# Brief: six-axis arc welding robot arm

**Who needs it and why**
- Small fabrication shops that MIG/MAG weld steel brackets and frames in batches. Welders are scarce, and the seams need the torch turned freely.
- They want one floor-standing arm, delivered with wire feeder and torch.

**What it must do**
- Payload 6 kg, torch included, centred up to 100 mm ahead of and 100 mm beside the tool flange's centre.
- Reach 1,360 mm from the vertical axis to the wrist centre.
- Main axes at least 110°/s, wrist axes at least 250°/s.
- Swing at least 140° to each side.
- Return to a taught point within ±0.2 mm.
- Feed 1.2 mm wire at 15 m/min; weld at 300 A, 60% duty.

**Where it works**
- 0 to 45 °C, with spatter, grinding dust and fume.
- Runs from our separate 200 V three-phase controller cabinet.

**What it must fit**
- Floor: four M16 anchors on a 320 mm square.
- Tool side: ISO 9409-1-40-4-M6.
- Mass under 170 kg, for the customers' workshop cranes.

**Safety and service**
- Holds its pose when power fails. The three main axes cannot overrun if the control fails.
- No live metal within reach at the feeder.
- After a sideways knock the nozzle can give 30 mm more once the stop signal has gone out, and the torch returns to its place without re-teaching.
- Worn wrist or feeder cables can be changed without drawing out the main cabling.

**Business**
- 1,500 a year.
- Build cost under €12,000, without cabinet and welding source. Bought drives will take most of that, so tooling and made pieces must stay cheap.
- Processes and suppliers are open.

---

## What the load does at full stretch

The worst holding case is the arm level and straight. I use links of 582 mm (upper arm), 150 mm (elbow offset) and 600 mm (forearm), with the shoulder 160 mm ahead of the waist axis. Reach is 160 + 582 + √(600² + 150²) = 1,360 mm; an upper arm of 580 mm would leave it 2 mm short.

At the allowed offset, the payload's centre lies √(248² + 150²) = 290 mm from the bend axis. With estimated link masses of 22 kg (upper arm), 22 kg (elbow with feeder), 9 kg (forearm) and 3 kg (wrist):

- Shoulder: (22×0.29 + 22×0.63 + 9×1.0 + 3×1.25 + 6×1.49) × 9.81 = 411 N m
- Elbow: (22×0.05 + 9×0.42 + 3×0.67 + 6×0.91) × 9.81 = 121 N m
- Bend and roll: 6×9.81×0.29 = 17 N m, plus about 2 N m for the wrist itself
- Twist: 6×9.81×0.1 = 6 N m

## Where the weight and the wire go

| Question | Chosen | Rejected | Why it loses |
|---|---|---|---|
| Elbow drive | at the elbow | at the shoulder, with a parallel link | saves 6.7 kg × 9.81 × 0.58 m = 38 N m of 411, but adds bars and bearings |
| Waist motor | 78 mm off the axis | on the axis | blocks the way for the cables |
| Bend motor | 180 mm behind the joint, by belt | behind the reducer | a 118 mm motor would end at least 177 mm off centre; the belt drive and its cover end at 88 mm |
| Twist drive | in the wrist | in the elbow, with shafts and bevel gears | saves 1.2 kg, about 8 N m at the elbow, for gears that must be set by hand |
| Feeder | on top of the elbow | on the floor | the wire would be pushed past every main joint |
| Torch cable | outside | through the forearm | the 20 mm cable would fill the 23 mm bore that the wrist leads need; larger hollow reducers work against the cost aim |

The upper arm stands on one side only. The reducers' own bearings carry it, so there is no second bearing to line up.

## Six drives against six loads

| Axis | Holding, N m | Rated / peak, N m | Gearing | Speed | Motor, rpm |
|---|---|---|---|---|---|
| Waist | – | 330 / 980 | 128.6 | 140°/s | 3,000 |
| Shoulder | 411 | 540 / 1,600 | 153 | 130°/s | 3,300 |
| Elbow | 121 | 165 / 410 | 161 | 150°/s | 4,000 |
| Roll | 19 | 24 / 70 | 100 | 300°/s | 5,000 |
| Bend | 19 | 23 / 54 | 100 | 300°/s | 5,000 |
| Twist | 6 | 11 / 23 | 50 | 540°/s | 4,500 |

The main axes use cycloidal reducers, the wrist strain wave units. All three wrist axes use the same type of 100 W servo. Every servo has a brake and an absolute encoder.

At the waist, a 21:83 gear pair drives a hollow 32.5:1 reducer. Each tooth is cut 0.08 mm thin, so the play is 0.16 mm at 62 mm radius. The reducer divides it, which leaves 0.16 / 62 / 32.5 × 1,360 = 0.11 mm at the wrist centre. A separate bearing beside the pinion takes most of the tooth load off the motor shaft.

## Links that carry the peaks

- **Upper arm.** A hollow beam 120 mm deep and 63 mm thick with walls of 8 to 9 mm. At the two windows its section modulus is about 74,000 mm³, so the shoulder's 1,600 N m gives about 22 MPa.
- **Forearm tube.** 100 mm outside and 88 mm inside at its thinnest. The elbow's 410 N m gives 10 MPa. Both links stay well under the 60 MPa or so that sand-cast A356-T6 bears in fatigue; the model doesn't name the T6 temper yet, and the order must.
- **Hubs.** Eight M12 screws at 55 kN on a 94 mm circle hold 8 × 55,000 × 0.15 × 0.047 = 3,100 N m by friction. The elbow's eight M8 hold 860 N m, and the wrist's six M5 hold 120 N m. Each is about twice its drive's peak or more. Hardened washers spread the heads on the aluminium.
- **Stops.** M20 pins with urethane sleeves are meant to stop the waist, shoulder and elbow. At 140°/s and full stretch, the waist brings about ½ × 53 kg m² × 2.44² = 158 J. Spent within the 4 mm sleeve, that is 40 kN on average and over 1,200 MPa in the pin, whose class 12.9 yields at 1,080 MPa. Stronger stops with more travel must be worked out, and the shoulder's and elbow's checked the same way.

## Aluminium where it moves, cheap tooling everywhere

The turret and upper arm castings weigh roughly 28 kg together. In iron with the same walls they would gain about 48 kg, and the robot would reach 193 kg. So the moving links are aluminium. The base moves nothing and can be iron.

At 1,500 a year, sand patterns suit the large hollow links: cores shape the insides, which a pressure die cannot. Simple cups repay a permanent die. Sheet pieces are laser cut, since press tools would not pay.

| Pieces | Material | Process | What it asks of the shape |
|---|---|---|---|
| Base | cast iron | sand cast, milled | draft, raised pads |
| Turret, upper arm, elbow housing, fork, wrist body | A356 | sand cast, machined | openings that carry the cores |
| Forearm tube | A356 | gravity die, sand core | turned ends |
| Motor covers, side covers, feeder frame | A356 | gravity die | 1.5 to 2° draft, no undercuts |
| Covers, brackets, feeder stand | DC01, S235 | laser, bend | one thickness each |
| Roll guard, wire guard | polycarbonate | milled, the wire guard bent warm | plain sheet |
| Waist gears | 42CrMo4, 16MnCr5 | turned, hobbed, hardened | run-out for the hob |
| Wrist nose, roll flange | 6061-T6 | turned | round seats |
| Torch arm, clamps, holder body | 6061-T6 | milled | few set-ups |
| Torch's current path | brass, copper | turned, bent | round joints |
| Feeder and torch insulators | phenolic laminate | turned, milled | plain blocks and bushes |

Servos, reducers, bearings, seals, belts, glands, torch cable, nozzle insulator and contact tip are bought.

## Feeding wire without a live frame

The feed roll turns at 1,000°/s and carries the wire at 19.6 mm radius: 17.5 rad/s × 19.6 mm = 342 mm/s, or just over 20 m/min. Phenolic bushes, roll hub and pressure lever keep the welding voltage off frame and motor. A clear guard, a shroud and a rubber boot cover the rolls, the power block and its terminal. Between the conduit socket and the frame, about 100 mm of wire and the inlet guide's end would still be bare. A second clear guard, 114 mm long and screwed to the feeder plate, covers them and leaves no gap wider than 2 mm.

The neck is a 14 × 3 mm copper tube of 104 mm², so 300 A gives 2.9 A/mm².

## A torch that gives way and comes back

A 620 N spring seats six balls in cones. Their uneven spacing allows one position only. The holder rocks an estimated 10°, and its switch opens by 1.4°. The nozzle lies about 250 mm from the balls, so 250 × sin 8.6° = 37 mm remains.

## Cables through the turning joints

The main bundle rises loose through the 50 mm bore of the waist tube and takes ±160° over 320 mm, or 500° a metre. It passes shoulder and elbow in outside conduit loops. The wrist leads twist inside the roll tube, then lie in a flat 390 mm coil that winds with the bend axis. Forearm, wrist and feeder harnesses part from their neighbours at plug pairs.

## Building and servicing it

1. Fit the waist reducer under the turret, set the turret on the base, and bolt it from below.
2. Add the cable tube, waist motor, shoulder drive and upper arm.
3. Build the elbow and forearm on the bench and join them to the arm.
4. Make up the main harness on its connector plate and draw it in from the base.
5. Fit wrist nose, feeder, torch and covers.

A hatch gives access to the roll belt; a side cover uncovers the bend belt. The encoders' backup cell is changed from outside.

## Check against the brief

| Target | Verdict |
|---|---|
| Payload 6 kg | met on holding torque; link masses to be confirmed |
| Reach 1,360 mm | met: 160 + 582 + 618 = 1,360 mm |
| Speeds | met: slowest main axis 130°/s, wrist 300°/s; motors must allow 5,000 rpm |
| Swing 140° each way | met: 160° |
| Torch turned freely | missed: the torch cable limits all three wrist axes |
| ±0.2 mm | to be tested |
| Wire 15 m/min | met: 20 m/min, if the gear motor is ordered for 1,000°/s (167 rpm) under load; the model doesn't name its speed yet |
| 300 A, 60% duty | to be tested; the bought torch cable and nozzle insulator are rated 350 A |
| 0 to 45 °C, spatter, dust | to be tested |
| 200 V cabinet | met: all six servos are 200 V types |
| Floor and tool interfaces | met: four 18 mm holes for M16 on a 320 mm square; four M6 on a 40 mm circle, with 50 mm spigot and 6 mm dowel |
| Under 170 kg | met: 145 kg estimated |
| Holds its pose without power | brakes on all six axes; to be tested |
| Main axes cannot overrun | missed: the waist's pin would yield at full speed; each axis has stops, to be tested at full speed once they are strengthened; missed also in some poses, where feeder or torch can still hit the robot before the elbow's stop acts |
| No live metal at the feeder | met: guards, shroud and boot cover it; behind the frame, 114 mm of guard lie over 100 mm of wire and the inlet guide's end |
| 30 mm give, torch returns | 37 mm estimated; to be tested |
| Separate cable changes | met: plug pairs in the elbow, on its roof and on the fork |
| €12,000 | not costed; quotes for drives and made pieces have to be added up before release; served by sand patterns, laser-cut sheet, one type of wrist servo and the outside torch cable |

Trade-offs, of which the first two stay open:

- The outside torch cable is the main one. With it on, from the rest pose, bend is limited to −10° to +60°, twist to ±50° and roll to ±25° (±45° from bend +15° on). The cable is 765 mm long and needs up to 763 mm. It must be longer; how much has to be worked out from the angles that the seams ask for and the twist that the cable bears, and its higher arch may catch on the work.
- The controller must narrow the elbow's range by the angles of shoulder and wrist, since the feeder can meet the waist motor and the torch the turret. In case it fails, a safety monitor separate from it must watch all these angles and cut the motors' power, so that the brakes stop the arm in time; their stopping angles have to be tested.
- Along its own axis the torch holder gives only 5 mm.
- The wrist axes have no hard stops.

Open points, not yet in the model that follows:

- The safety monitor, the stronger stops and the longer torch cable each hold up its release.

design.py (build123d, millimetres) builds the pieces and their assembly, and ends with product, the parts list, where each made piece names the folder of its shop programs. Its other words: bodies: what moves as one, the first standing still; joins: how the copies of a body hold; joints: a tree, each at 0 in the pose drawn; stops: copies that meet at the end of a range; couples: gears, screws, belts and cables; followers: pushed along until they touch; springs: their two ends; cables: drawn only; order: each copy with the way it comes from, and how far; show: about six seconds of the product at work; stands: false if it is held, hung or bolted down; mounted: what a wall, door or bench holds; yearly: how many are made in a year; spec: the ratings, loads, sizes and flows of such a product; drives: what moves each axis; tools: tool points with their payload; harnesses: wires and cables with their ends, holds and runs, cut to length. Part 1 of 6:

FILE: design.py
"""Six-axis arc welding robot, 6 kg payload and 1,360 mm reach, with wire feeder and MIG torch."""

import math
from collections import namedtuple
from dataclasses import dataclass
from functools import cache

from build123d import *


# ---------------------------------------------------------------- axes
SHOULDER_X, SHOULDER_Z = 160, 375
ARM_LENGTH = 582
ELBOW_OFFSET = 150
FOREARM_LENGTH = 600
WRIST_OFFSET = 50
ARM_LEAN, FOREARM_RISE, WRIST_DROP = 19, 24, 96

# ---------------------------------------------------------------- shop practice
DRAFT, LEAD_IN = 1.5, 0.5
PORT_THREAD = 11  # the length of M10x1 in a grease port
SLIP, PRESS, TIGHT = 0.04, 0.03, 0.02  # off a spigot, on a pressed shank, and in a bearing's seat
BORING_HEAD, MILLED = 100, 0.08  # seats wider than the boring head are milled, and left this much wider
PITCH = {3: 0.5, 4: 0.7, 5: 0.8, 6: 1, 8: 1.25, 10: 1.5, 12: 1.75, 20: 2.5}
CLEARANCE = {3: 3.4, 4: 4.5, 5: 5.5, 6: 6.6, 8: 9, 10: 11, 12: 13.5}
COUNTERBORE = {3: 6.5, 4: 8, 5: 10, 6: 11, 8: 15, 10: 18}
WASHER_T = 1.6  # ISO 7089 M6 and M8
CAP_HEAD = {3: 5.5, 4: 7, 5: 8.5, 6: 10, 8: 13, 10: 16, 12: 18}
WASHERS = {5: (5.3, 10, 1), 6: (6.4, 12, WASHER_T), 8: (8.4, 16, WASHER_T), 12: (13, 24, 2.5), 16: (17, 30, 3)}  # ISO 7089, 300 HV

# ---------------------------------------------------------------- bought drives
Servo = namedtuple("Servo", "watts square length pilot circle screw flange shaft shaft_length grams")
WAIST_SERVO = Servo(1000, 90, 200, 80, 100, 6, 10, 19, 55, 5100)
SHOULDER_SERVO = Servo(1300, 100, 200, 95, 115, 8, 10, 19, 55, 6300)
ELBOW_SERVO = Servo(400, 60, 150, 50, 70, 4, 8, 14, 30, 2000)
WRIST_SERVO = Servo(100, 40, 118, 30, 46, 3, 5, 8, 25, 760)
KEYS = {19: (6, 12), 14: (5, 9), 12: (4, 7.5)}  # shaft: key width, and its back from the axis (DIN 6885)
SHAFT_FLAT = 3.5
SHAFT_TAPS = {19: (6, 16), 14: (5, 14), 8: (3, 7)}  # shaft: the thread in its end, and its depth
GEAR_SUNK, GEAR_HEAD, GEAR_PLAY = 8, 10, 1.5  # an input gear's teeth: how far under the output's face, how long, and their room at each end
Spring = namedtuple("Spring", "wire outer active_coils free_length fitted_length")
Cycloid = namedtuple("Cycloid", "ratio spigot inset flange thick body output face hub grams")
WAIST_RV = Cycloid(32.54, 182, 22, 222, 22, 40, 152, 46, 65, 14600)
SHOULDER_RV = Cycloid(153, 190, 30, 222, 22, 46, 160, 54, 34, 13100)
ELBOW_RV = Cycloid(161, 124, 22, 145, 20, 36, 105, 43, 24, 4700)

# ---------------------------------------------------------------- base
FOOT, FOOT_R, FOOT_TOP = 376, 22, 26
PAD, PAD_HEIGHT = 120, 6
ANCHOR_PITCH, ANCHOR_HOLE, ANCHOR_SEAT = 320, 18, 30  # for M16 anchors
CONE_R, DRUM_R, DRUM_Z, BASE_TOP = 180, 157, 98, 165
BASE_WALL, DECK_UNDER, DECK_TOP = 9, 70, 82
DECK_SPOT, SPOT_D, WAIST_SEAT = 68, 148, 86
BOX_X, BOX_HALF, BOX_TOP = -248, 92, 108
BOX_FLOOR, BOX_ROOM = 16, 74
GASKET_WIDTH, GASKET_T, GASKET_SUNK = 6, 3, 2  # the plate squeezes the foam by a third, and lies on the iron round it
BOTTOM_D, BOTTOM_Z, BOTTOM_RING = 371, 8, (345, 2.5)  # the bottom cover, and the bore and cord of its O-ring
BASE_POST_AT, BASE_POST_LENGTH = (62, 23), 50
WAIST_STOP_R, WAIST_STOP_Z = 130, 128
DRAIN_R, DRAIN_ANGLE, DRAIN_Z, DRAIN_MOUTH = 66, 100, 77, 167
CABLE_TUBE, CABLE_BORE, TUBE_LAND, TUBE_RING_Z = 55, 50, 57, 95
PLATE_T, PANEL_T, TRAY_Z, TRAY_END, TRAY_HALF, TRAY_LIP = 2, 4, 21, -170, 64, 33
PANEL_Z, MOTOR_SOCKET_AT, ENCODER_SOCKET_AT, FEEDER_SOCKET_AT = 66, (-19, 53), (60, 84), (60, 44)
GAS_Y, GAS_Z, PLATE_EARTH_Y = 26, 89, -32
BOARD_X, BOARD_Z, BOARD_LENGTH, BOARD_WIDTH, BOARD_T = -204, TRAY_Z + 6, 62, 124, 1.6
CELL_AT, CELL_D, CELL_LENGTH, CELL_FLOOR, CELL_MOUTH = (-57, 87), 14.5, 50.5, -43, 14  # IEC size AA in a panel holder

# ---------------------------------------------------------------- turret
TURRET_R, TURRET_UNDER, TURRET_DECK = 148, 168, 196
BARREL_R, BARREL_RIGHT, BARREL_LEFT = 122, -60, 90
TURRET_WALL, BARREL_OPENING = 8, 196
SKIRT_R, SKIRT_Z = 114, WAIST_SEAT + WAIST_RV.face
MODULE, PINION_TEETH, GEAR_TEETH, BACKLASH = 1.5, 21, 83, 0.08
GEAR_Z, GEAR_WIDTH, GEAR_BORE, WAIST_BEARING_Z, WAIST_SEAL_Z = 156, 14, 66, 172, 184
WAIST_MOTOR_X = -MODULE * (PINION_TEETH + GEAR_TEETH) / 2
PEDESTAL_R, PEDESTAL_TOP = 58, 300
PINION_BEARING, PINION_BEARING_Z = (35, 55, 10), 186  # 6907, which takes the teeth's side load off the motor's shaft
NIPPLE_Z, VENT_Z, NIPPLE_ANGLE = 238, 264, 225
EYE_X, EYE_Z = 168, 506
TURRET_SIDE = [(SHOULDER_X, SHOULDER_Z, BARREL_R), (-6, 282, 22), (-14, 188, 14), (164, 188, 14)]
SHOULDER_MOTOR_Y = -9
SHOULDER_CUP_R, SHOULDER_CUP_END, SHOULDER_CUP_RIM = 70, 200, 115
TURRET_CONDUIT = (92, 230)
SHOULDER_STOPS = [(136, 208), (14, 272)]
STOP_D, STOP_HEIGHT, STOP_THREAD, STOP_STUD = 28, 28, 20, 30  # the drives' peak torques bend the pins to 430 MPa
TURRET_GROMMET, LEAD_CLIP = (-26.6, 60, 246), 8

# ---------------------------------------------------------------- upper arm: origin on the shoulder axis, z along the arm
ARM_INNER, ARM_PARTING, ARM_FACE, HUB_FACE = -62, -87, -125, -143
# y, radius of the lower hub, half width of the waist, radius of the upper hub
ARM_INBOARD = [(ARM_INNER, 117, 55, 64), (-65, 120, 58, 67), (-71, 121.2, 59.2, 68.2), (-79, 121.7, 59.7, 68.7), (ARM_PARTING, 122, 60, 69)]
ARM_OUTBOARD = [(ARM_PARTING, 122, 60, 69), (-95, 120.5, 59.7, 68.7), (-102, 116, 59.4, 68.4), (-108, 110, 59.1, 68.1), (-115, 104, 58.7, 67.7),
                (-123, 100, 58, 67), (-131, 97, 56.6, 65.6), (-138, 92.5, 53.3, 62.3), (-141.5, 88, 49, 58), (HUB_FACE, 83, 44, 53)]
LOWER_FLARE, UPPER_FLARE = 700, 400
WAIST_FROM, WAIST_TO = 132, 483  # the lowered face under the cable cover
ARM_RELIEF_Y, ARM_RELIEF_R = -83, 86
ARM_WALL, ARM_WINDOWS, CORE_PLUG = 8, [(222, 292), (324, 394)], 40
GUARD_Z, GUARD_HALF, GUARD_LENGTH, GUARD_DEPTH, GUARD_T = (99, 515), 48, 56, 20, 1.5
CONDUIT_Y, BRACKET_X, BRACKET_Z, BRACKET_TURN, BRACKET_LEAN, BRACKET_T = -164, (-5, 7), (166, 452), (-15, 155), 30, 3
HOOD_Z, HOOD_LENGTH, HOOD_CROWN, HOOD_HALF, HOOD_HEIGHT, HOOD_BRIM, HOOD_T = 308, 332, 228, 39, 72, 56, 1.2
FITTING_THREAD, FITTING_BORE, FITTING_LENGTH, CONDUIT_D = 36, 29, 24, 38
ARM_STOP = (36, 476)  # the elbow's stop pin stands on the arm's inner face

# ---------------------------------------------------------------- elbow: origin on the elbow axis, x along the forearm
ELBOW_R, ELBOW_COLLAR, ELBOW_RIGHT, ELBOW_LEFT = 82, -81, -52, 42
ELBOW_REAR, ELBOW_FRONT, ELBOW_FLOOR, ELBOW_TOP, ELBOW_HALF = -142, 132, 90, 230, 60
ELBOW_WALL, ELBOW_MOTOR_Y, ELBOW_OPENING, ELBOW_BULKHEAD = 6, -14, 100, 92
ROLL_BOSS_R = 77
ELBOW_NECK = [(0, 0, ELBOW_R), (109, 104, 18), (-78, 122, 18)]
ELBOW_CUP_R, ELBOW_CUP_END, ELBOW_CUP_RIM = 56, 143, 70
ELBOW_CONDUIT, LAMP = (17, 194), (76, 203)
ELBOW_LIMITS, OVERRUN, STOP_SEAT = (-84, 156), 0.5, 32  # degrees from square; this far past each, the stop pin meets its seat in the housing
ROOF_HOLE, ROOF_BORE, ELBOW_TIE = (22, -8), 20, (-70, 138)
HATCH_AT, HATCH_Y = (54, 180), 75
ROLL_BACK, ROLL_SEAT, ROLL_FACE = 88, 108, 136
ROLL_PILOT, ROLL_CASE, ROLL_OUTPUT, ROLL_SHAFT, GUIDE_D = 80, 110, 86, 38, 27
ROLL_CENTRES, ROLL_MOTOR_ANGLE, POST_CIRCLE = 50.7, 55, 70

# ---------------------------------------------------------------- belt drives, measured along their shafts
BELT_PITCH, BELT_WIDTH, BELT_T, SMALL_TEETH, LARGE_TEETH, GROOVE, GROOVE_DEPTH = 3, 6, 1.3, 28, 56, 2, 1.2
MOTOR_FACE, MOTOR_PLATE_T, TEETH_FROM, TEETH_TO, PULLEY_RIM, PULLEY_HUB = 55, 3, 71, 79.5, 1.5, 6

# ---------------------------------------------------------------- forearm: origin on the roll axis, above the elbow axis
TUBE_FROM, TUBE_TO, TUBE_FLANGE_R, COLLAR_R, COLLAR_FROM = 146, 296, 71, 57, 270
TUBE_BORE, TUBE_SPIGOT = 88, 96
FORK_HALF, FORK_R, FORK_GAP, FORK_THROAT = 55, 58, 42, 481
# x, half width, half height, corner radius
FORK_ROWS = [(TUBE_TO, 57, 57, 56), (312, 56.5, 57, 50), (330, 55.5, 57, 38), (350, 54.6, 57.2, 26), (378, 54.2, 57.4, 18), (408, 54, 57.5, 16)]
COVER_FROM, COVER_R, COVER_DEPTH, COVER_EDGE, COVER_WALL = 408, 56, 33, 18, 3.5
BEND_MOTOR_X = 420
BEND_FACE, BEND_SEAT, BEND_BACK, BEND_BODY, BEND_CASE, BEND_OUTPUT, BEND_PILOT = 30, 51, 59, 63, 79, 48, 44
TRUNNION_PILOT, TRUNNION_FROM, CLIP_X, WRIST_CLIP = 44, 33, 520, 5

# ---------------------------------------------------------------- wrist: origin on the bend axis, x along the twist axis
WRIST_HALF, WRIST_HUB_R, WRIST_TAIL, WRIST_END, WRIST_BACK, NOSE_R = 40, 45, -60, 90, 86, 45
WRIST_SIDE = [(0, 0, WRIST_HUB_R), (60, 27, 18), (60, WRIST_BACK - 18, 18), (WRIST_TAIL + 30, WRIST_BACK - 34, 30), (WRIST_TAIL + 18, 10, 18)]
WRIST_WALL, WRIST_WEB, WEB_BOSS, WRIST_SEAT, TAIL_Z = 6, -23, 40, 42 - TIGHT / 2, 41
CABLE_POST, CABLE_ARM_R, CABLE_ARM_ANGLE = 100, 26, 135  # they carry the wrist's cables out through the trunnion
NOSE_END, FLANGE_FACE, FLANGE_RING = 132, 148, 76
NOSE_BACK, TWIST_SEAT, TWIST_FACE, TWIST_CASE = 83, 96, 122, 62
SEAL_LAND, SEAL_D, SEAL_WIDTH = 50, 65, 6
PLUG_WAY = 37  # a channel under the twist motor, along which it goes in with its plugs on
TOOL_CIRCLE, TOOL_SPIGOT, TOOL_RECESS, TOOL_DOWEL = 40, 50, 25, 6  # ISO 9409-1-40-4-M6
DISC_D, DISC_END, CLAMP_R, CLAMP_EAR, CLAMP_HALF, PINCH_AT = 64, 174, 40, 65, 18, 41

# ---------------------------------------------------------------- torch: origin in its clamp, z up its body
TORCH_AT, TORCH_TILT = (292, 207), 81
HOLDER_X, HOLDER_R, HOLDER_BOTTOM, HOLDER_TOP, HOLDER_LID, STEM_TOP, PAD_TOP = -52, 27, -20, 22, 29, 55, 76
HOLDER_BORE, HOLDER_FLOOR, STEM_D, STEM_HEAD, LID_BORE, FLOOR_BOSS, TRIP = 40, -14, 16, 17, 21, -2, 5
TONGUE, TONGUE_HEIGHT, BALL_D, BALL_CIRCLE, BALL_SINK, HEAD_GAP = 13, 3, 6, 30, 5.4, 0.3
STEM_END, HEAD_TOP = STEM_TOP + TONGUE_HEIGHT, HOLDER_TOP - HEAD_GAP
GRIP_D, GRIP_HALF, TORCH_D, TORCH_TOP, BOOT_TOP = 32, 16, 24, 76, 252
NECK_D, NECK_START, NECK_STRAIGHT, NECK_RADIUS, NECK_ANGLE, NECK_TAIL = 18, -52, 23, 70, 30, 43
NECK_TUBE, NECK_WALL, TORCH_HEAD, SHANK_TOP = 14, 3, 34, -20
NOZZLE_BACK, NOZZLE_TO, TIP_SEAT = 15, 93, 50

# ---------------------------------------------------------------- feeder: origin under the front edge of its plate, x along the wire
STAND_FROM, STAND_TO, STAND_HALF, STAND_TOP, STAND_T = -146, 168, 58, 272, 2
FEEDER_AT, FEEDER_TILT = (129, 399), 24
FEEDER_LENGTH, FEEDER_HALF, FEEDER_LIP, FEEDER_T = 298, 55, 16, 3
WEDGE_FROM, WEDGE_TO, WEDGE_HALF, WEDGE_T, INSULATOR_T = -226, -66, 54, 4, 10
WIRE_Z, FEED_X, FEED_D, PRESSURE_D = 62, -120, 40, 30
FEED_MOTOR, FEED_MOTOR_R = (-152, 108), 76
FRAME_BACK, FRAME_WEB, FRAME_SIDE, FRAME_REAR, FRAME_FRONT, FRAME_TOP = -16, -10, 22, -178, -49, 82
PIVOT, LEVER_Y, LEVER_T, STUD_X, KNOB_Z, GAS_X, TERMINAL_X = (-165, 94), 6, 14, -78, 148, -68, -33
VALVE_AT, STAND_GROMMETS = (142, -24), (60, 142)
SLEEVE_FROM, SLEEVE_TO, BOOT_END, BOOT_DROOP, TORCH_CABLE_D = -18, 120, (282, 45), 12, 20


# ================================================================ sketch and feature helpers
def facing(way, at, a=0.0, b=0.0):
    """A work plane that looks along way, at that coordinate; a and b place its origin on the other two axes, in x, y, z order."""
    sign = 1 if way[0] == "+" else -1
    origin, normal, across = {"X": ((at, a, b), (sign, 0, 0), (0, sign, 0)), "Y": ((a, at, b), (0, sign, 0), (1, 0, 0)), "Z": ((a, b, at), (0, 0, sign), (1, 0, 0))}[way[1]]
    return Plane(origin, across, normal)


def polar(r, angle):
    return r * math.cos(math.radians(angle)), r * math.sin(math.radians(angle))


def ring(count, circle, start=0.0):
    return [polar(circle / 2, start + 360 * k / count) for k in range(count)]


def grid(xs, ys):
    return [(x, y) for x in xs for y in ys]


def oblong(x0, x1, y0, y1, r):
    """A rectangle, as the circles of its corners."""
    return [(x1 - r, y0 + r, r), (x1 - r, y1 - r, r), (x0 + r, y1 - r, r), (x0 + r, y0 + r, r)]


def corners(points):
    """A polygon of (x, y) or (x, y, radius), anticlockwise, as the circles of its corners."""
    circles = []
    for a, b, c in zip([points[-1], *points], points, [*points[1:], points[0]]):
        r = b[2] if len(b) > 2 else 0
        u, v = (Vector(p[0] - b[0], p[1] - b[1]).normalized() for p in (a, c))
        turn = v.cross(u).Z
        centre = Vector(*b[:2]) + (u + v) * (r / abs(turn) if r else 0)
        circles.append((centre.X, centre.Y, math.copysign(r, turn)))
    return circles


def wrapped(circles, grow=0.0):
    """A band laid anticlockwise round circles (x, y, r), hollow where r is negative: for each its centre, radius, and where the band arrives and leaves."""
    circles = [(x, y, r + grow) for x, y, r in circles]
    normals = []
    for (x0, y0, r0), (x1, y1, r1) in zip(circles, [*circles[1:], circles[0]]):
        normals.append(math.atan2(y1 - y0, x1 - x0) - math.acos(max(-1, min(1, (r0 - r1) / math.hypot(x1 - x0, y1 - y0)))))
    return [((x, y), r, *((x + r * math.cos(a), y + r * math.sin(a)) for a in (normals[k - 1], normals[k]))) for k, (x, y, r) in enumerate(circles)]


def outline(circles, plane=Plane.XY, grow=0.0):
    """The sketch inside that band."""
    if len(circles) == 1:
        x, y, r = circles[0]
        return plane * Face(Wire.make_circle(r + grow, Plane((x, y, 0))))
    edges, band = [], wrapped(circles, grow)
    for (centre, r, a, b), following in zip(band, [*band[1:], band[0]]):
        if math.dist(a, b) > 1e-4:
            edges.append(Edge.make_tangent_arc(a, ((centre[1] - a[1]) / r, (a[0] - centre[0]) / r), b))
        if math.dist(b, following[2]) > 1e-4:
            edges.append(Edge.make_line(b, following[2]))
    return plane * Face(Wire(edges))


def slab(circles, plane, height, taper=0.0, edge=0.0, grow=0.0):
    """An outline raised from a plane, with draft and a rounded top edge."""
    sketch = outline(circles, plane, grow)
    solid = Solid.extrude(sketch, plane.z_dir * height)
    if taper:
        solid = solid.draft([f for f in solid.faces() if abs(f.normal_at().dot(plane.z_dir)) < 0.1], plane, taper)
    return solid.fillet(edge, solid.faces().sort_by(Axis(plane.origin, plane.z_dir))[-1].edges()) if edge else solid


def parted(circles, right, left, edge=0.0, grow=0.0):
    """A side outline raised to y = right and y = left, drafted both ways from the parting at y = 0."""
    other = mirrored(slab(circles, Plane.XZ, left, DRAFT, edge, grow))
    return slab(circles, Plane.XZ, -right, DRAFT, edge, grow).fuse(other).solid()


def mirrored(solid):
    return solid.mirror(Plane.XZ)


def turned(profile, plane=Plane.XY):
    """A profile of (r, z) or (r, z, radius), anticlockwise, revolved about the plane's normal."""
    return plane * Solid.revolve(outline(corners(profile), Plane.XZ), 360, Axis.Z)


def steps(outside, bore=(), chamfer=0.4):
    """The profile of a turned piece from its steps (diameter, from, to), outside and in the bore, with outer corners chamfered."""
    line = [(d / 2, z) for d, *zs in outside for z in zs]
    line += [(d / 2, z) for d, *zs in bore for z in zs][::-1] or [(0, line[-1][1]), (0, line[0][1])]
    return broken(line, chamfer)


def broken(line, size=0.4):
    """A profile with its square outer corners chamfered."""
    out = []
    for a, b, c in zip([line[-1], *line], line, [*line[1:], line[0]]):
        u, v = (Vector(p[0] - b[0], p[1] - b[1]) for p in (a, c))
        if size and len(b) == 2 and b[0] and min(u.length, v.length) > 2.2 * size and v.normalized().cross(u.normalized()).Z > 0.95:
            out += [(b[0] + w.X * size, b[1] + w.Y * size) for w in (u.normalized(), v.normalized())]
        else:
            out.append(b)
    return out


def rod(d, z0, z1, plane=Plane.XY, at=(0, 0)):
    return plane * Solid.make_cylinder(d / 2, z1 - z0, Plane((*at, z0)))


def block(x0, x1, y0, y1, z0, z1):
    return Solid.make_box(x1 - x0, y1 - y0, z1 - z0, Plane((x0, y0, z0)))


def cut(*solids):
    add(list(solids), mode=Mode.SUBTRACT)


def blend(part, solid, radius):
    """Adds a solid to the part, with a fillet where the two meet."""
    before = part.part
    add(solid)
    fillet(new_edges(before, solid, combined=part.part), radius)


def bore(d, depth, plane):
    """A machined seat that enters at a plane, with its lead-in."""
    r = (d + MILLED * (d > BORING_HEAD)) / 2
    return turned([(0, -depth), (r, -depth), (r, -LEAD_IN), (r + LEAD_IN, 0), (0, 0)], plane)


def groove(d, z0, z1):
    return turned(steps([(d + 20, z0, z1)], [(d, z0, z1)], 0))


def face_groove(seat, d, cord):
    """The seat, radius, width and depth of the groove for an O-ring in a face, 20% squeeze."""
    return seat, (d + cord) / 2, cord + 0.5, 0.8 * cord


def channel(seat, r, width, depth):
    """What an end mill of that width takes out on a circle."""
    return turned(steps([(2 * r + width, -depth, 0)], [(2 * r - width, -depth, 0)], 0), seat)


def lathe_piece(profile, holes=()):
    """A revolved profile with its hole patterns."""
    with BuildPart() as piece:
        revolve(outline(corners(profile), Plane.XZ), Axis.Z)
        drill(*holes)
    return piece.part


def coil(spring):
    return lathe_piece(steps([(spring.outer, 0, spring.fitted_length)], [(spring.outer - 2 * spring.wire, 0, spring.fitted_length)], 0))


def strip(line, thickness, radius, plane):
    """The section of a bent sheet: its middle line of (u, v) or (u, v, inner radius)."""
    sides = []
    for side in (-1, 1):
        points = []
        for k, p in enumerate(line):
            ways = [Vector(b[0] - a[0], b[1] - a[1]).normalized() for a, b in zip(line[max(k - 1, 0):k + 1], line[max(k - 1, 0) + 1:k + 2])]
            u, v = ways[0], ways[-1]
            shift = Vector(-u.Y - v.Y, u.X + v.X) * (side * thickness / 2 / (1 + u.dot(v)))
            inner = p[2] if len(p) > 2 else radius
            points.append((p[0] + shift.X, p[1] + shift.Y, (inner + thickness * (u.cross(v).Z * side < 0)) * (len(ways) - 1)))
        sides.append(points)
    return outline(corners(sides[0] + sides[1][::-1]), plane)


def hexagon(flats, z0, z1, plane=Plane.XY):
    return slab([(*p, 0) for p in ring(6, flats / math.cos(math.pi / 6))], plane.offset(z0), z1 - z0)


def gear_outline(teeth, plane):
    """Involute teeth of 20 degrees, the first on the x axis."""
    pitch, pressure = MODULE * teeth / 2, math.radians(20)
    base, root, tip = pitch * math.cos(pressure), pitch - 1.25 * MODULE, pitch + MODULE

    def half_angle(r):
        a = math.acos(min(base / r, 1))
        return math.degrees((math.pi * MODULE / 2 - BACKLASH) / (2 * pitch) + math.tan(pressure) - pressure - math.tan(a) + a)

    radii, edges = [max(base, root), pitch, tip], []
    for k in range(teeth):
        middle = 360 * k / teeth
        for side in (-1, 1):
            flank = [polar(r, middle + side * half_angle(r)) for r in radii]
            edges.append(Edge.make_three_point_arc(*flank))
            if base > root:
                edges.append(Edge.make_line(polar(root, middle + side * half_angle(root)), flank[0]))
        edges.append(Edge.make_three_point_arc(*[polar(tip, middle + side * half_angle(tip)) for side in (-1, 0, 1)]))
        edges.append(Edge.make_line(polar(root, middle + half_angle(root)), polar(root, middle + 360 / teeth - half_angle(root))))
    return plane * Face(Wire.combine(edges)[0])


def pulley_d(teeth):
    """Outside diameter of an HTD 3M pulley."""
    return round(teeth * BELT_PITCH / math.pi - 0.76, 2)


def pulley_grooves(teeth):
    root = pulley_d(teeth) / 2 - GROOVE_DEPTH + GROOVE / 2
    groove = slab([(root, 0, GROOVE / 2), (root + 2, 0, GROOVE / 2)], facing("+Z", TEETH_FROM), TEETH_TO - TEETH_FROM)
    return [groove.rotate(Axis.Z, 360 * k / teeth) for k in range(teeth)]


def keyway(shaft, z0, z1, play=0.3):
    width, back = KEYS[shaft]
    return block(0, back + play, -width / 2, width / 2, z0, z1)


@dataclass
class Holes:
    """Like holes that enter at a plane. depth is that of the full diameter or thread; seat is a counterbore (diameter, depth), sink the mouth of a countersink."""

    name: str
    plane: Plane
    points: list
    d: float
    depth: float
    through: bool = False
    pitch: float = 0
    reamed: bool = False
    seat: tuple = ()
    sink: float = 0

    @property
    def drilled(self):
        return self.depth + (0 if self.through else 2 * self.pitch + self.reamed)

    def solids(self):
        core = (self.d - self.pitch - 0.2 * self.reamed) / 2
        floor = [(0, -self.depth)] if self.through else [(0, -self.drilled - 0.6 * core)]
        if self.drilled > self.depth:
            floor += [(core, -self.drilled), (core, -self.depth)]
        mouth = [(self.d / 2, -self.seat[1]), (self.seat[0] / 2, -self.seat[1]), (self.seat[0] / 2, 0)] if self.seat else [(self.d / 2, 0)]
        if self.sink:
            mouth = [(self.d / 2, (self.d - self.sink) / 2), (self.sink / 2, 0)]
        hole = turned([*floor, (self.d / 2, -self.depth), *mouth, (0, 0)])
        return [self.plane.location * Pos(*p) * hole for p in self.points]

    def places(self, lift=0.0):
        return [self.plane.location * Pos(*p, lift) for p in self.points]


CENTRE = [(0, 0)]


def tapped(name, plane, size, depth, points=CENTRE, pitch=0, **more):
    return Holes(name, plane, points, size, depth, pitch=pitch or PITCH[size], **more)


def grease_port(plane, length, sunk=0.0):
    """The thread for a plug, and the drilling that goes on from it."""
    return [Holes("Grease way", plane, CENTRE, 9, length), tapped("Grease plug", plane, 10, PORT_THREAD + sunk, pitch=1, seat=(18, sunk) if sunk else ())]


def zero_mark(plane):
    """One of the two dots that face each other when an axis stands at zero; the encoder gives the angle within that turn of its motor."""
    return Holes("Zero mark", plane, CENTRE, 3, 1.5)


def hub_dowel(plane, unit):
    """The pin that clocks a link on its reducer's output."""
    return Holes("Hub dowel", plane, [(unit.output / 2 - 10, 0)], 8, 10, reamed=True)


def dimple(plane):
    """The seat of a locating screw's cone."""
    return Holes("Dimple", plane, CENTRE, 1.6, 2, sink=5)


def drill(*groups):
    for holes in groups:
        cut(*holes.solids())


@dataclass
class Screws:
    """A set of like screws: thread, length, the thickness they clamp, and their pattern."""

    name: str
    size: int
    length: int
    grip: float
    points: list
    standard: str = "ISO4762"
    sets: int = 1

    def taps(self, plane, through=0.0):
        depth = through or math.ceil(self.length - self.grip + 1.5 * PITCH[self.size])
        return tapped(self.name, plane, self.size, depth, self.points, through=bool(through))

    def clear(self, plane, sunk=0.0, seat=0.0):
        return Holes(self.name, plane, self.points, CLEARANCE[self.size], self.grip + sunk, True, seat=(seat or COUNTERBORE[self.size], sunk) if sunk else ())

    def washered(self, plane, thickness):
        """Through that thickness, with a counterbore that takes a washer under each head."""
        _, across, washer = WASHERS[self.size]
        return Holes(self.name, plane, self.points, CLEARANCE[self.size], thickness, True, seat=(across + 1, thickness - self.grip + washer))

    def on(self, frame, plane):
        """The screws in place, over the face that they are tapped into."""
        return [frame * plane.location * Pos(*p, self.grip) * make_screw(self.standard, self.size, self.length) for p in self.points]

    @property
    def all(self):
        return [f"{self.name}-{k + 1}" for k in range(len(self.points) * self.sets)]

    def set(self, k):
        return self.all[k * len(self.points):(k + 1) * len(self.points)]


def motor_screws(name, servo, length):
    return Screws(name, servo.screw, length, servo.flange, ring(4, servo.circle, 45))


def input_screw(name, unit, servo, setback):
    """It draws a reducer's input gear on to the end of the motor's shaft."""
    return Screws(name, SHAFT_TAPS[servo.shaft][0], 55, unit.face - GEAR_SUNK + setback - servo.shaft_length, CENTRE)


# ================================================================ screw patterns
# Cap screws are class 12.9. Those in reducers, on turning parts and in the bottom cover, the set screws and the pressure stud go in with a sealing threadlocker, which the joins leave out
BUTTON = "ISO7380"
CARRIER_SCREWS = Screws("Waist carrier screw", 10, 35, WAIST_SEAT - DECK_SPOT, ring(9, 118))
EARTH_SCREW = Screws("Earth screw", 5, 8, 1, CENTRE, sets=5)
TUBE_SCREWS = Screws("Cable tube screw", 4, 12, 4, ring(3, 69))
PLATE_SCREWS = Screws("Connector plate screw", 5, 12, PANEL_T, grid((-85, 85), (-32, 26)))
BOTTOM_SCREWS = Screws("Bottom cover screw", 4, 8, PLATE_T, ring(12, 360, 15), BUTTON)
MOTOR_SOCKET_SCREWS = Screws("Motor socket screw", 4, 10, 5, grid((-51.5, 51.5), (-16, 16)))  # size 16B housing
ROUND_SOCKET_SCREWS = Screws("Round socket screw", 3, 6, 3, grid((-10, 10), (-10, 10)), sets=2)  # M23 flange
BOARD_SCREWS = Screws("Board screw", 3, 6, BOARD_T, grid((-26, 26), (-57, 57)), BUTTON)
WAIST_CASE_SCREWS = Screws("Waist case screw", 10, 40, WAIST_RV.thick, ring(8, 204, 22.5))
GEAR_SCREWS = Screws("Waist gear screw", 5, 16, 8.5, ring(6, 84))
WAIST_MOTOR_SCREWS = motor_screws("Waist motor screw", WAIST_SERVO, 20)
PINION_SCREW = Screws("Pinion screw", 6, 60, 48, CENTRE)
SHOULDER_CASE_SCREWS = Screws("Shoulder case screw", 8, 35, SHOULDER_RV.thick, ring(16, 206, 11.25))
SHOULDER_MOTOR_SCREWS = motor_screws("Shoulder motor screw", SHOULDER_SERVO, 20)
SHOULDER_INPUT_SCREW = input_screw("Shoulder input screw", SHOULDER_RV, SHOULDER_SERVO, SHOULDER_MOTOR_Y - BARREL_RIGHT)
SHOULDER_CUP_SCREWS = Screws("Shoulder cover screw", 5, 16, 6, ring(6, 216))
SHOULDER_HUB_SCREWS = Screws("Shoulder hub screw", 12, 35, 18.5, ring(8, 94))
GUARD_SCREWS = Screws("Guard screw", 4, 10, GUARD_T, grid((-31, 31), (-18, 18)), BUTTON, 2)
BRACKET_SCREWS = Screws("Bracket screw", 5, 10, BRACKET_T, grid((-12, 12), (0,)), BUTTON, 2)
HOOD_SCREWS = Screws("Cable cover screw", 4, 10, HOOD_T, grid((-50, 50), (-159, -53, 53, 159)), BUTTON)
ELBOW_HUB_SCREWS = Screws("Elbow hub screw", 8, 55, 41, ring(8, 60))
ELBOW_CASE_SCREWS = Screws("Elbow case screw", 6, 35, ELBOW_RV.thick, ring(16, 135, 11.25))
ELBOW_MOTOR_SCREWS = motor_screws("Elbow motor screw", ELBOW_SERVO, 14)
ELBOW_INPUT_SCREW = input_screw("Elbow input screw", ELBOW_RV, ELBOW_SERVO, ELBOW_MOTOR_Y - ELBOW_RIGHT)
ELBOW_CUP_SCREWS = Screws("Elbow cover screw", 4, 12, 5, ring(4, 127, 45))
REAR_SCREWS = Screws("Rear cover screw", 4, 10, PLATE_T, grid((-40, 40), (-62, 62)), BUTTON)
HATCH_SCREWS = Screws("Belt cover screw", 4, 10, PLATE_T, grid((-33, 33), (-37, 37)), BUTTON)
TIE_SCREW = Screws("Tie post screw", 5, 12, ELBOW_WALL - 1, CENTRE)
ROLL_CASE_SCREWS = Screws("Roll case screw", 4, 25, 17, ring(12, 102, 15))
POST_SCREWS = Screws("Post screw", 4, 10, MOTOR_PLATE_T, ring(3, POST_CIRCLE, ROLL_MOTOR_ANGLE + 60))
ROLL_MOTOR_SCREWS = motor_screws("Roll motor screw", WRIST_SERVO, 8)
ROLL_FLANGE_SCREWS = Screws("Roll flange screw", 5, 16, 7.5, ring(8, 70, 22.5))
GUIDE_SCREWS = Screws("Guide tube screw", 3, 8, 3, ring(2, 38), BUTTON)
FOREARM_SCREWS = Screws("Forearm screw", 5, 20, 9, ring(12, 126, 15))
FORK_SCREWS = Screws("Fork screw", 6, 40, 29, ring(8, 72, 22.5))
BEND_MOTOR_SCREWS = motor_screws("Bend motor screw", WRIST_SERVO, 8)
BEND_PLATE_SCREWS = Screws("Bend plate screw", 4, 10, MOTOR_PLATE_T, grid((-36, 36), (-18, 18)))
BEND_CASE_SCREWS = Screws("Bend case screw", 4, 20, 12, ring(6, 71, 30))
BEND_OUTPUT_SCREWS = Screws("Bend output screw", 5, 16, BEND_FACE + WRIST_WEB + WASHERS[5][2], ring(6, 27))
GENERATOR_SCREW = Screws("Generator screw", 3, 8, 2, CENTRE, sets=2)
CABLE_ARM_SCREW = Screws("Cable arm screw", 4, 10, PLATE_T, CENTRE, BUTTON)
TRUNNION_SCREWS = Screws("Trunnion screw", 4, 12, 4, ring(4, 55, 45))
CLIP_SCREW = Screws("Clip screw", 4, 10, 2, [(0, -12)], BUTTON, 2)
CLEAT_SCREW = Screws("Welding clip screw", 5, 8, 2, [(0, 17)])
COVER_SCREWS = Screws("Side cover screw", 4, 25, 17, [(48, 0), *grid((-170, -28), (-48, 48))], sets=2)
TAIL_SCREWS = Screws("Tail cover screw", 3, 8, PLATE_T, ring(4, 48, 45), BUTTON)
NOSE_SCREWS = Screws("Nose screw", 4, 16, 8, ring(4, 76, 45))
TWIST_MOTOR_SCREWS = motor_screws("Twist motor screw", WRIST_SERVO, 10)
TWIST_CASE_SCREWS = Screws("Twist case screw", 3, 30, 24, ring(8, 55, 22.5))
FLANGE_SCREWS = Screws("Tool flange screw", 4, 25, 15, ring(6, 16))
DISC_SCREWS = Screws("Disc screw", 6, 25, 17.6, ring(4, TOOL_CIRCLE, 45))
PINCH_SCREW = Screws("Pinch screw", 6, 25, 9, CENTRE)
TORCH_ARM_SCREWS = Screws("Torch arm screw", 6, 25, 15, grid((-5.5, 5.5), (0,)))
STEM_SCREW = Screws("Stem screw", 8, 25, 9, CENTRE)
LID_SCREWS = Screws("Holder lid screw", 3, 16, 3.5, ring(4, 47, 45))
FLOOR_SCREWS = Screws("Holder floor screw", 3, 12, -HOLDER_BOTTOM - GRIP_HALF, LID_SCREWS.points)
GRIP_SCREWS = Screws("Torch clamp screw", 5, 35, 25, grid((-21, 21), (-8, 8)))
STAND_SCREWS = Screws("Stand screw", 5, 12, STAND_T, grid((-120, 116), (-44, 44)))
VALVE_SCREWS = Screws("Valve screw", 4, 8, STAND_T, grid((-8, 8), (0,)), BUTTON)
INSULATOR_SCREWS = Screws("Insulator screw", 4, 8, 4, grid((-185, -105), (-32, 32)), BUTTON)
FEEDER_SCREWS = Screws("Feeder plate screw", 4, 12, FEEDER_T, grid((-212, -80), (-33, 33)), BUTTON)
FRAME_SCREWS = Screws("Frame screw", 6, 16, FEEDER_T, [(-165, 4), (-60, 4)])
ROLL_GUARD_SCREWS = Screws("Roll guard screw", 4, 10, PLATE_T, grid((-165, -68), (-34,)), BUTTON)
INLET_SCREWS = Screws("Inlet bracket screw", 3, 6, 3, grid((-280,), (-28, 0, 28)), BUTTON)
WIRE_GUARD_SCREWS = Screws("Wire guard screw", 3, 6, PLATE_T, grid((-236,), (-22, 22)), BUTTON)
FEED_MOTOR_SCREWS = Screws("Feed motor screw", 5, 12, 5, ring(3, 50, 270), BUTTON)
FEED_ROLL_SCREW = Screws("Feed roll screw", 6, 12, 1.6, CENTRE, BUTTON)
SCREW_SETS = [s for s in list(globals().values()) if isinstance(s, Screws)]

FLOOR = Pos()
ARM = Pos(SHOULDER_X, 0, SHOULDER_Z) * Rot(0, -ARM_LEAN, 0)
ELBOW = ARM * Pos(0, 0, ARM_LENGTH) * Rot(0, ARM_LEAN - FOREARM_RISE, 0)
FOREARM = ELBOW * Pos(0, 0, ELBOW_OFFSET)
WRIST = FOREARM * Pos(FOREARM_LENGTH, 0, 0) * Rot(0, WRIST_DROP, 0)
TORCH_ON_WRIST = Pos(TORCH_AT[0], 0, TORCH_AT[1]) * Rot(0, -TORCH_TILT, 0)
TORCH = WRIST * TORCH_ON_WRIST
FEEDER_ON_ELBOW = Pos(FEEDER_AT[0], 0, FEEDER_AT[1]) * Rot(0, -FEEDER_TILT, 0)
FEEDER = ELBOW * FEEDER_ON_ELBOW


def point(frame, x=0.0, y=0.0, z=0.0):
    return [round(v, 3) for v in (frame * Pos(x, y, z)).position]


def way(frame, x=0.0, y=0.0, z=0.0):
    return [round(v, 6) for v in ((frame * Pos(x, y, z)).position - frame.position).normalized()]


# ================================================================ base
BOX_FACE = facing("-X", BOX_X, 0, PANEL_Z)
DECK_FACE, BASE_EARTH = facing("-Z", DECK_SPOT), facing("-Z", DECK_SPOT, -62)
ANCHORS = grid(*[(-ANCHOR_PITCH / 2, ANCHOR_PITCH / 2)] * 2)
PADS = grid(*[(-(FOOT - PAD) / 2, (FOOT - PAD) / 2)] * 2)
BOX_OPENING = oblong(-BOX_ROOM, BOX_ROOM, BOX_FLOOR, BOX_TOP - BASE_WALL, 6)
GASKET_OUTLINE = oblong(-BOX_ROOM - GASKET_WIDTH, BOX_ROOM + GASKET_WIDTH, BOX_FLOOR - GASKET_WIDTH, BOX_TOP - BASE_WALL + GASKET_WIDTH, 10)
GASKET_SEAT, BOTTOM_SEAT = facing("-X", BOX_X + GASKET_SUNK), facing("-Z", BOTTOM_Z)
BOTTOM_GROOVE = face_groove(BOTTOM_SEAT, *BOTTOM_RING)
BASE_POST = tapped("Base post", facing("-Z", DECK_SPOT, *BASE_POST_AT), 6, 12)
WAIST_STOP = tapped("Buffer", facing("+Z", WAIST_STOP_Z + 2, -WAIST_STOP_R), STOP_THREAD, STOP_STUD + 6, seat=(STOP_D + 1, 2))
DRAIN = Plane(Rot(0, 0, DRAIN_ANGLE) * facing("+X", DRAIN_MOUTH, 0, DRAIN_Z).location)  # the waist's grease leaves under its reducer
DRAIN_SEAT, DRAIN_SUNK = facing("+Z", WAIST_SEAT, *polar(DRAIN_R, DRAIN_ANGLE)), 15
DRAIN_PORT = grease_port(DRAIN, DRAIN_MOUTH - DRAIN_R, DRAIN_SUNK)
BASE_HOLES = [Holes("Anchor", facing("+Z", ANCHOR_SEAT), ANCHORS, ANCHOR_HOLE, ANCHOR_SEAT, True), CARRIER_SCREWS.clear(DECK_FACE),
              WAIST_STOP, TUBE_SCREWS.taps(DECK_FACE), EARTH_SCREW.taps(BASE_EARTH), PLATE_SCREWS.taps(BOX_FACE), tapped(BOTTOM_SCREWS.name, BOTTOM_SEAT, BOTTOM_SCREWS.size, 10, BOTTOM_SCREWS.points), BASE_POST,
              Holes("Drain", DRAIN_SEAT, CENTRE, 6, WAIST_SEAT - DRAIN_Z, seat=(11, 1.5)), *DRAIN_PORT, zero_mark(facing("+Z", BASE_TOP, 0, DRUM_R - 7))]


@cache
def base_skin(stock=0):
    parting = facing("+Z", PAD_HEIGHT)
    well, seat = DRUM_R - BASE_WALL - 1, WAIST_SEAT + 3
    with BuildPart() as skin:
        add(slab(oblong(-FOOT / 2, FOOT / 2, -FOOT / 2, FOOT / 2, FOOT_R), parting, FOOT_TOP - PAD_HEIGHT, DRAFT, 3))
        add(slab(oblong(BOX_X - 14, -100, -BOX_HALF - 2, BOX_HALF + 2, 9), parting, BOX_TOP - PAD_HEIGHT, DRAFT, 5))
        blend(skin, turned([(0, PAD_HEIGHT), (CONE_R + 4, PAD_HEIGHT), (CONE_R + 4, FOOT_TOP), (CONE_R, FOOT_TOP, 5), (DRUM_R, DRUM_Z, 12), (DRUM_R - 2, BASE_TOP, 3), (0, BASE_TOP)]), 5)
        cut(turned([(0, seat), (84, seat), (86, DECK_TOP, 3), (well - 3, DECK_TOP, 5), (well, BASE_TOP), (0, BASE_TOP)]))
        add(slab(oblong(-well - 2, -SKIRT_R + 1, -26, 26, 10), facing("+Z", DECK_TOP - 2), WAIST_STOP_Z - DECK_TOP + 4, DRAFT))  # buffer boss
        add(slab(oblong(80, well + 4, -11, 11, 3), facing("+Z", DECK_TOP - 1), 6, 10).rotate(Axis.Z, DRAIN_ANGLE))  # over the drain
        cut(block(BOX_X - 20, BOX_X - stock, -FOOT, FOOT, 0, BASE_TOP))
        add([slab(oblong(-PAD / 2, PAD / 2, -PAD / 2, PAD / 2, FOOT_R), facing("-Z", PAD_HEIGHT, *p), PAD_HEIGHT + stock, 10) for p in PADS])
        add([slab([(*p, 20)], facing("+Z", FOOT_TOP - 1), ANCHOR_SEAT + stock - FOOT_TOP + 1, 15) for p in ANCHORS])
    return skin.part


@cache
def base_room(stock=0):
    """Under the deck and in the connector box."""
    rim = CONE_R - BASE_WALL - 1
    with BuildPart() as room:
        add(turned([(0, -5), (rim, -5), (rim, FOOT_TOP, 10), (rim - 14, DECK_UNDER + 1, 6), (74, DECK_UNDER + 1), (71 - stock, DECK_SPOT - stock), (0, DECK_SPOT - stock)]))
        add(slab(BOX_OPENING, facing("+X", BOX_X - 5), -DRUM_R - 8 - BOX_X + 5, edge=5))
        add(slab(oblong(-BOX_ROOM, BOX_ROOM, BOX_FLOOR, DECK_UNDER - 2, 6), facing("+X", BOX_X), 130))
        rib = slab(corners([(82, DECK_TOP), (82, DECK_UNDER), (CONE_R, 12), (CONE_R, DECK_TOP)]), facing("-Y", 4), 8)
        cut(*[rib.rotate(Axis.Z, 45 + 90 * k) for k in range(4)])
        cut(rod(20, DRAIN_R + 6 - DRAIN_MOUTH, 0, DRAIN), rod(30, -DRAIN_SUNK - 8, 0, DRAIN))
    return room.part


def make_base():
    with BuildPart() as base:
        add(base_skin())
        cut(base_room())
        cut(bore(WAIST_RV.output, 3, facing("+Z", WAIST_SEAT + 3)), bore(TUBE_LAND, 25, DECK_FACE), rod(SPOT_D, 0, 3, DECK_FACE))
        cut(slab(GASKET_OUTLINE, GASKET_SEAT, GASKET_SUNK), rod(BOTTOM_D + 1, 0, BOTTOM_Z, BOTTOM_SEAT), channel(*BOTTOM_GROOVE))
        drill(*BASE_HOLES)
    return base.part


def make_bottom_cover():
    with BuildPart() as cover:
        with BuildSketch():
            Circle(BOTTOM_D / 2)
        extrude(amount=PLATE_T)
        drill(BOTTOM_SCREWS.clear(facing("+Z", PLATE_T)))
    return cover.part


def make_plate_gasket():
    with BuildPart() as gasket:
        with BuildSketch():
            add(outline(GASKET_OUTLINE))
            add(outline(BOX_OPENING), mode=Mode.SUBTRACT)
        extrude(amount=GASKET_T)
    return gasket.part


CABLE_TUBE_PROFILE = broken([(CABLE_BORE / 2, DECK_SPOT - 4, 3), (40, DECK_SPOT - 4), (40, DECK_SPOT), (TUBE_LAND / 2 - SLIP, DECK_SPOT), (TUBE_LAND / 2 - SLIP, TUBE_RING_Z + 5),
                             (CABLE_TUBE / 2 - SLIP / 2, TUBE_RING_Z + 8), (CABLE_TUBE / 2 - SLIP / 2, TURRET_DECK), (CABLE_BORE / 2, TURRET_DECK, 1.5)])
TUBE_GROOVE = (TUBE_LAND - 4, TUBE_RING_Z - 1.7, TUBE_RING_Z + 1.7)
CABLE_TUBE_HOLES = [TUBE_SCREWS.clear(DECK_FACE.offset(4))]


def make_cable_tube():
    with BuildPart() as tube:
        add(turned(CABLE_TUBE_PROFILE))
        cut(groove(*TUBE_GROOVE))
        drill(*CABLE_TUBE_HOLES)
    return tube.part


PLATE_FACE = BOX_FACE.offset(PANEL_T)
TRAY_LINE = [(BOX_X + PLATE_T / 2, TRAY_LIP), (BOX_X + PLATE_T / 2, TRAY_Z - PLATE_T / 2), (TRAY_END, TRAY_Z - PLATE_T / 2)]
MOTOR_SOCKET, ENCODER_SOCKET, FEEDER_SOCKET = (facing("-X", BOX_X - PANEL_T, *p) for p in (MOTOR_SOCKET_AT, ENCODER_SOCKET_AT, FEEDER_SOCKET_AT))
PLATE_EARTH = facing("+X", BOX_X, PLATE_EARTH_Y, GAS_Z)
GAS_COUPLING = tapped("Gas coupling", facing("-X", BOX_X - PANEL_T, GAS_Y, GAS_Z), 10, PANEL_T, pitch=0.75, through=True)
CELL_HOLDER = tapped("Cell holder", facing("-X", BOX_X - PANEL_T, *CELL_AT), 20, PANEL_T, pitch=1, through=True)
STANDOFFS = tapped("Standoff", facing("-Z", TRAY_Z - PLATE_T, BOARD_X), 3, PLATE_T, BOARD_SCREWS.points, through=True)
PLATE_HOLES = [MOTOR_SOCKET_SCREWS.taps(MOTOR_SOCKET, PANEL_T), *[ROUND_SOCKET_SCREWS.taps(p, PANEL_T) for p in (ENCODER_SOCKET, FEEDER_SOCKET)], GAS_COUPLING, CELL_HOLDER,
               EARTH_SCREW.taps(facing("-X", BOX_X - PANEL_T, PLATE_EARTH_Y, GAS_Z), PANEL_T)]


def make_connector_plate():
    with BuildPart() as plate:
        extrude(outline(oblong(-BOX_HALF, BOX_HALF, PAD_HEIGHT + 1, BOX_TOP - 1, 4), facing("-X", BOX_X)), PANEL_T)
        cut(slab(oblong(-43, 43, -17.5, 17.5, 3), MOTOR_SOCKET, -PANEL_T), rod(20, -PANEL_T, 0, ENCODER_SOCKET), rod(20, -PANEL_T, 0, FEEDER_SOCKET))
        drill(PLATE_SCREWS.clear(PLATE_FACE), *PLATE_HOLES)
    return plate.part


def make_board_tray():
    with BuildPart() as tray:
        extrude(strip(TRAY_LINE, PLATE_T, PLATE_T, Plane.XZ), TRAY_HALF, both=True)
        drill(STANDOFFS)
    return tray.part


def make_encoder_board():
    with BuildPart() as board:
        with BuildSketch():
            Rectangle(BOARD_LENGTH, BOARD_WIDTH)
            with Locations(*BOARD_SCREWS.points):
                Circle(1.6, mode=Mode.SUBTRACT)
        extrude(amount=BOARD_T)
    return board.part


# ================================================================ turret
SKIRT_FACE = facing("-Z", SKIRT_Z)
PEDESTAL = facing("+Z", PEDESTAL_TOP, WAIST_MOTOR_X)
SHOULDER_SEAT = facing("-Y", BARREL_RIGHT, SHOULDER_X, SHOULDER_Z)
SHOULDER_PAD = facing("+Y", SHOULDER_MOTOR_Y, SHOULDER_X, SHOULDER_Z)
BARREL_FACE = facing("+Y", BARREL_LEFT, SHOULDER_X, SHOULDER_Z)
SHOULDER_WEB = SHOULDER_MOTOR_Y - BARREL_RIGHT - SHOULDER_RV.inset - 2
SKIRT_BORES = [(WAIST_RV.spigot, GEAR_Z - 1), (134, WAIST_BEARING_Z), (85 - TIGHT, WAIST_BEARING_Z + 10), (78, WAIST_SEAL_Z), (68, WAIST_SEAL_Z + 8), (58, TURRET_DECK + 1)]  # diameter, up to z
TURRET_FITTING = tapped("Conduit fitting", facing("-Y", BARREL_RIGHT, *TURRET_CONDUIT), FITTING_THREAD, TURRET_WALL, pitch=1.5, through=True)
SHOULDER_BUFFERS = tapped("Buffer", facing("-Y", BARREL_RIGHT), STOP_THREAD, STOP_STUD, SHOULDER_STOPS, through=True)
EYE = tapped("Lifting eye", facing("+Z", EYE_Z, EYE_X), 12, 30, through=True)

NIPPLE = tapped("Grease nipple", Plane(Pos(WAIST_MOTOR_X, 0, 0) * Rot(0, 0, NIPPLE_ANGLE) * facing("+X", PEDESTAL_R, 0, NIPPLE_Z).location), 10, 11, pitch=1, through=True)
PEDESTAL_VENT = tapped("Vent plug", Plane(Pos(0, 0, VENT_Z - NIPPLE_Z) * NIPPLE.plane.location), 10, PORT_THREAD, pitch=1, through=True)
SHOULDER_INLET = grease_port(Plane(Pos(SHOULDER_X, BARREL_RIGHT + SHOULDER_RV.inset + 4, SHOULDER_Z) * Rot(0, -30, 0) * Pos(0, 0, BARREL_R - 0.5)), 28)
TURRET_MARKS = [zero_mark(facing("+Y", TURRET_R, 0, TURRET_UNDER + 7)), zero_mark(facing("+X", SHOULDER_X + BARREL_R - 1.3, BARREL_RIGHT + 8, SHOULDER_Z))]
PINION_HOUSING = facing("+Z", TURRET_DECK, WAIST_MOTOR_X)
LEAD_CLIP_SEAT = Plane(facing("+Y", PEDESTAL_R, WAIST_MOTOR_X + CLIP_SCREW.points[0][1], PEDESTAL_TOP - 10).location * Rot(0, 0, 90))
GROMMET_HOLE = Holes("Grommet", facing("-X", *TURRET_GROMMET), CENTRE, 24, 8.6, True)
TURRET_HOLES = [WAIST_CASE_SCREWS.taps(SKIRT_FACE), WAIST_MOTOR_SCREWS.taps(PEDESTAL), SHOULDER_CASE_SCREWS.taps(SHOULDER_SEAT), SHOULDER_MOTOR_SCREWS.taps(SHOULDER_PAD),
                SHOULDER_CUP_SCREWS.taps(BARREL_FACE, 14), TURRET_FITTING, SHOULDER_BUFFERS, EYE, NIPPLE, PEDESTAL_VENT, *SHOULDER_INLET, *TURRET_MARKS, GROMMET_HOLE, CLIP_SCREW.taps(LEAD_CLIP_SEAT)]


@cache
def turret_skin(stock=0):
    with BuildPart() as skin:
        add(parted(TURRET_SIDE, BARREL_RIGHT, BARREL_LEFT, 5))
        add(rod(2 * PEDESTAL_R, TURRET_UNDER + 4, PEDESTAL_TOP + stock, at=(WAIST_MOTOR_X, 0)))
        add(block(WAIST_MOTOR_X, -20, -44, 44, TURRET_UNDER + 4, PEDESTAL_TOP - 18))
        blend(skin, turned([(0, SKIRT_Z - stock), (SKIRT_R, SKIRT_Z - stock), (SKIRT_R, TURRET_UNDER - 2, 4), (TURRET_R, TURRET_UNDER + 1, 3), (TURRET_R, TURRET_DECK - 10, 8), (0, TURRET_DECK)]), 8)
        add(turned([(0, EYE_Z - 20), (22, EYE_Z - 20), (15, EYE_Z - 2), (15, EYE_Z + stock), (0, EYE_Z + stock)], facing("+Z", 0, EYE_X)))
        add(parted(oblong(SKIRT_R - 6, WAIST_STOP_R + 9, SKIRT_Z + 3, TURRET_UNDER + 8, 4), -22, 22))  # stop lug
        if stock:
            add(slab([(0, 0, SHOULDER_RV.flange / 2 + 2)], SHOULDER_SEAT, stock, 10))
    return skin.part


TURRET_BAR = (64, 369)
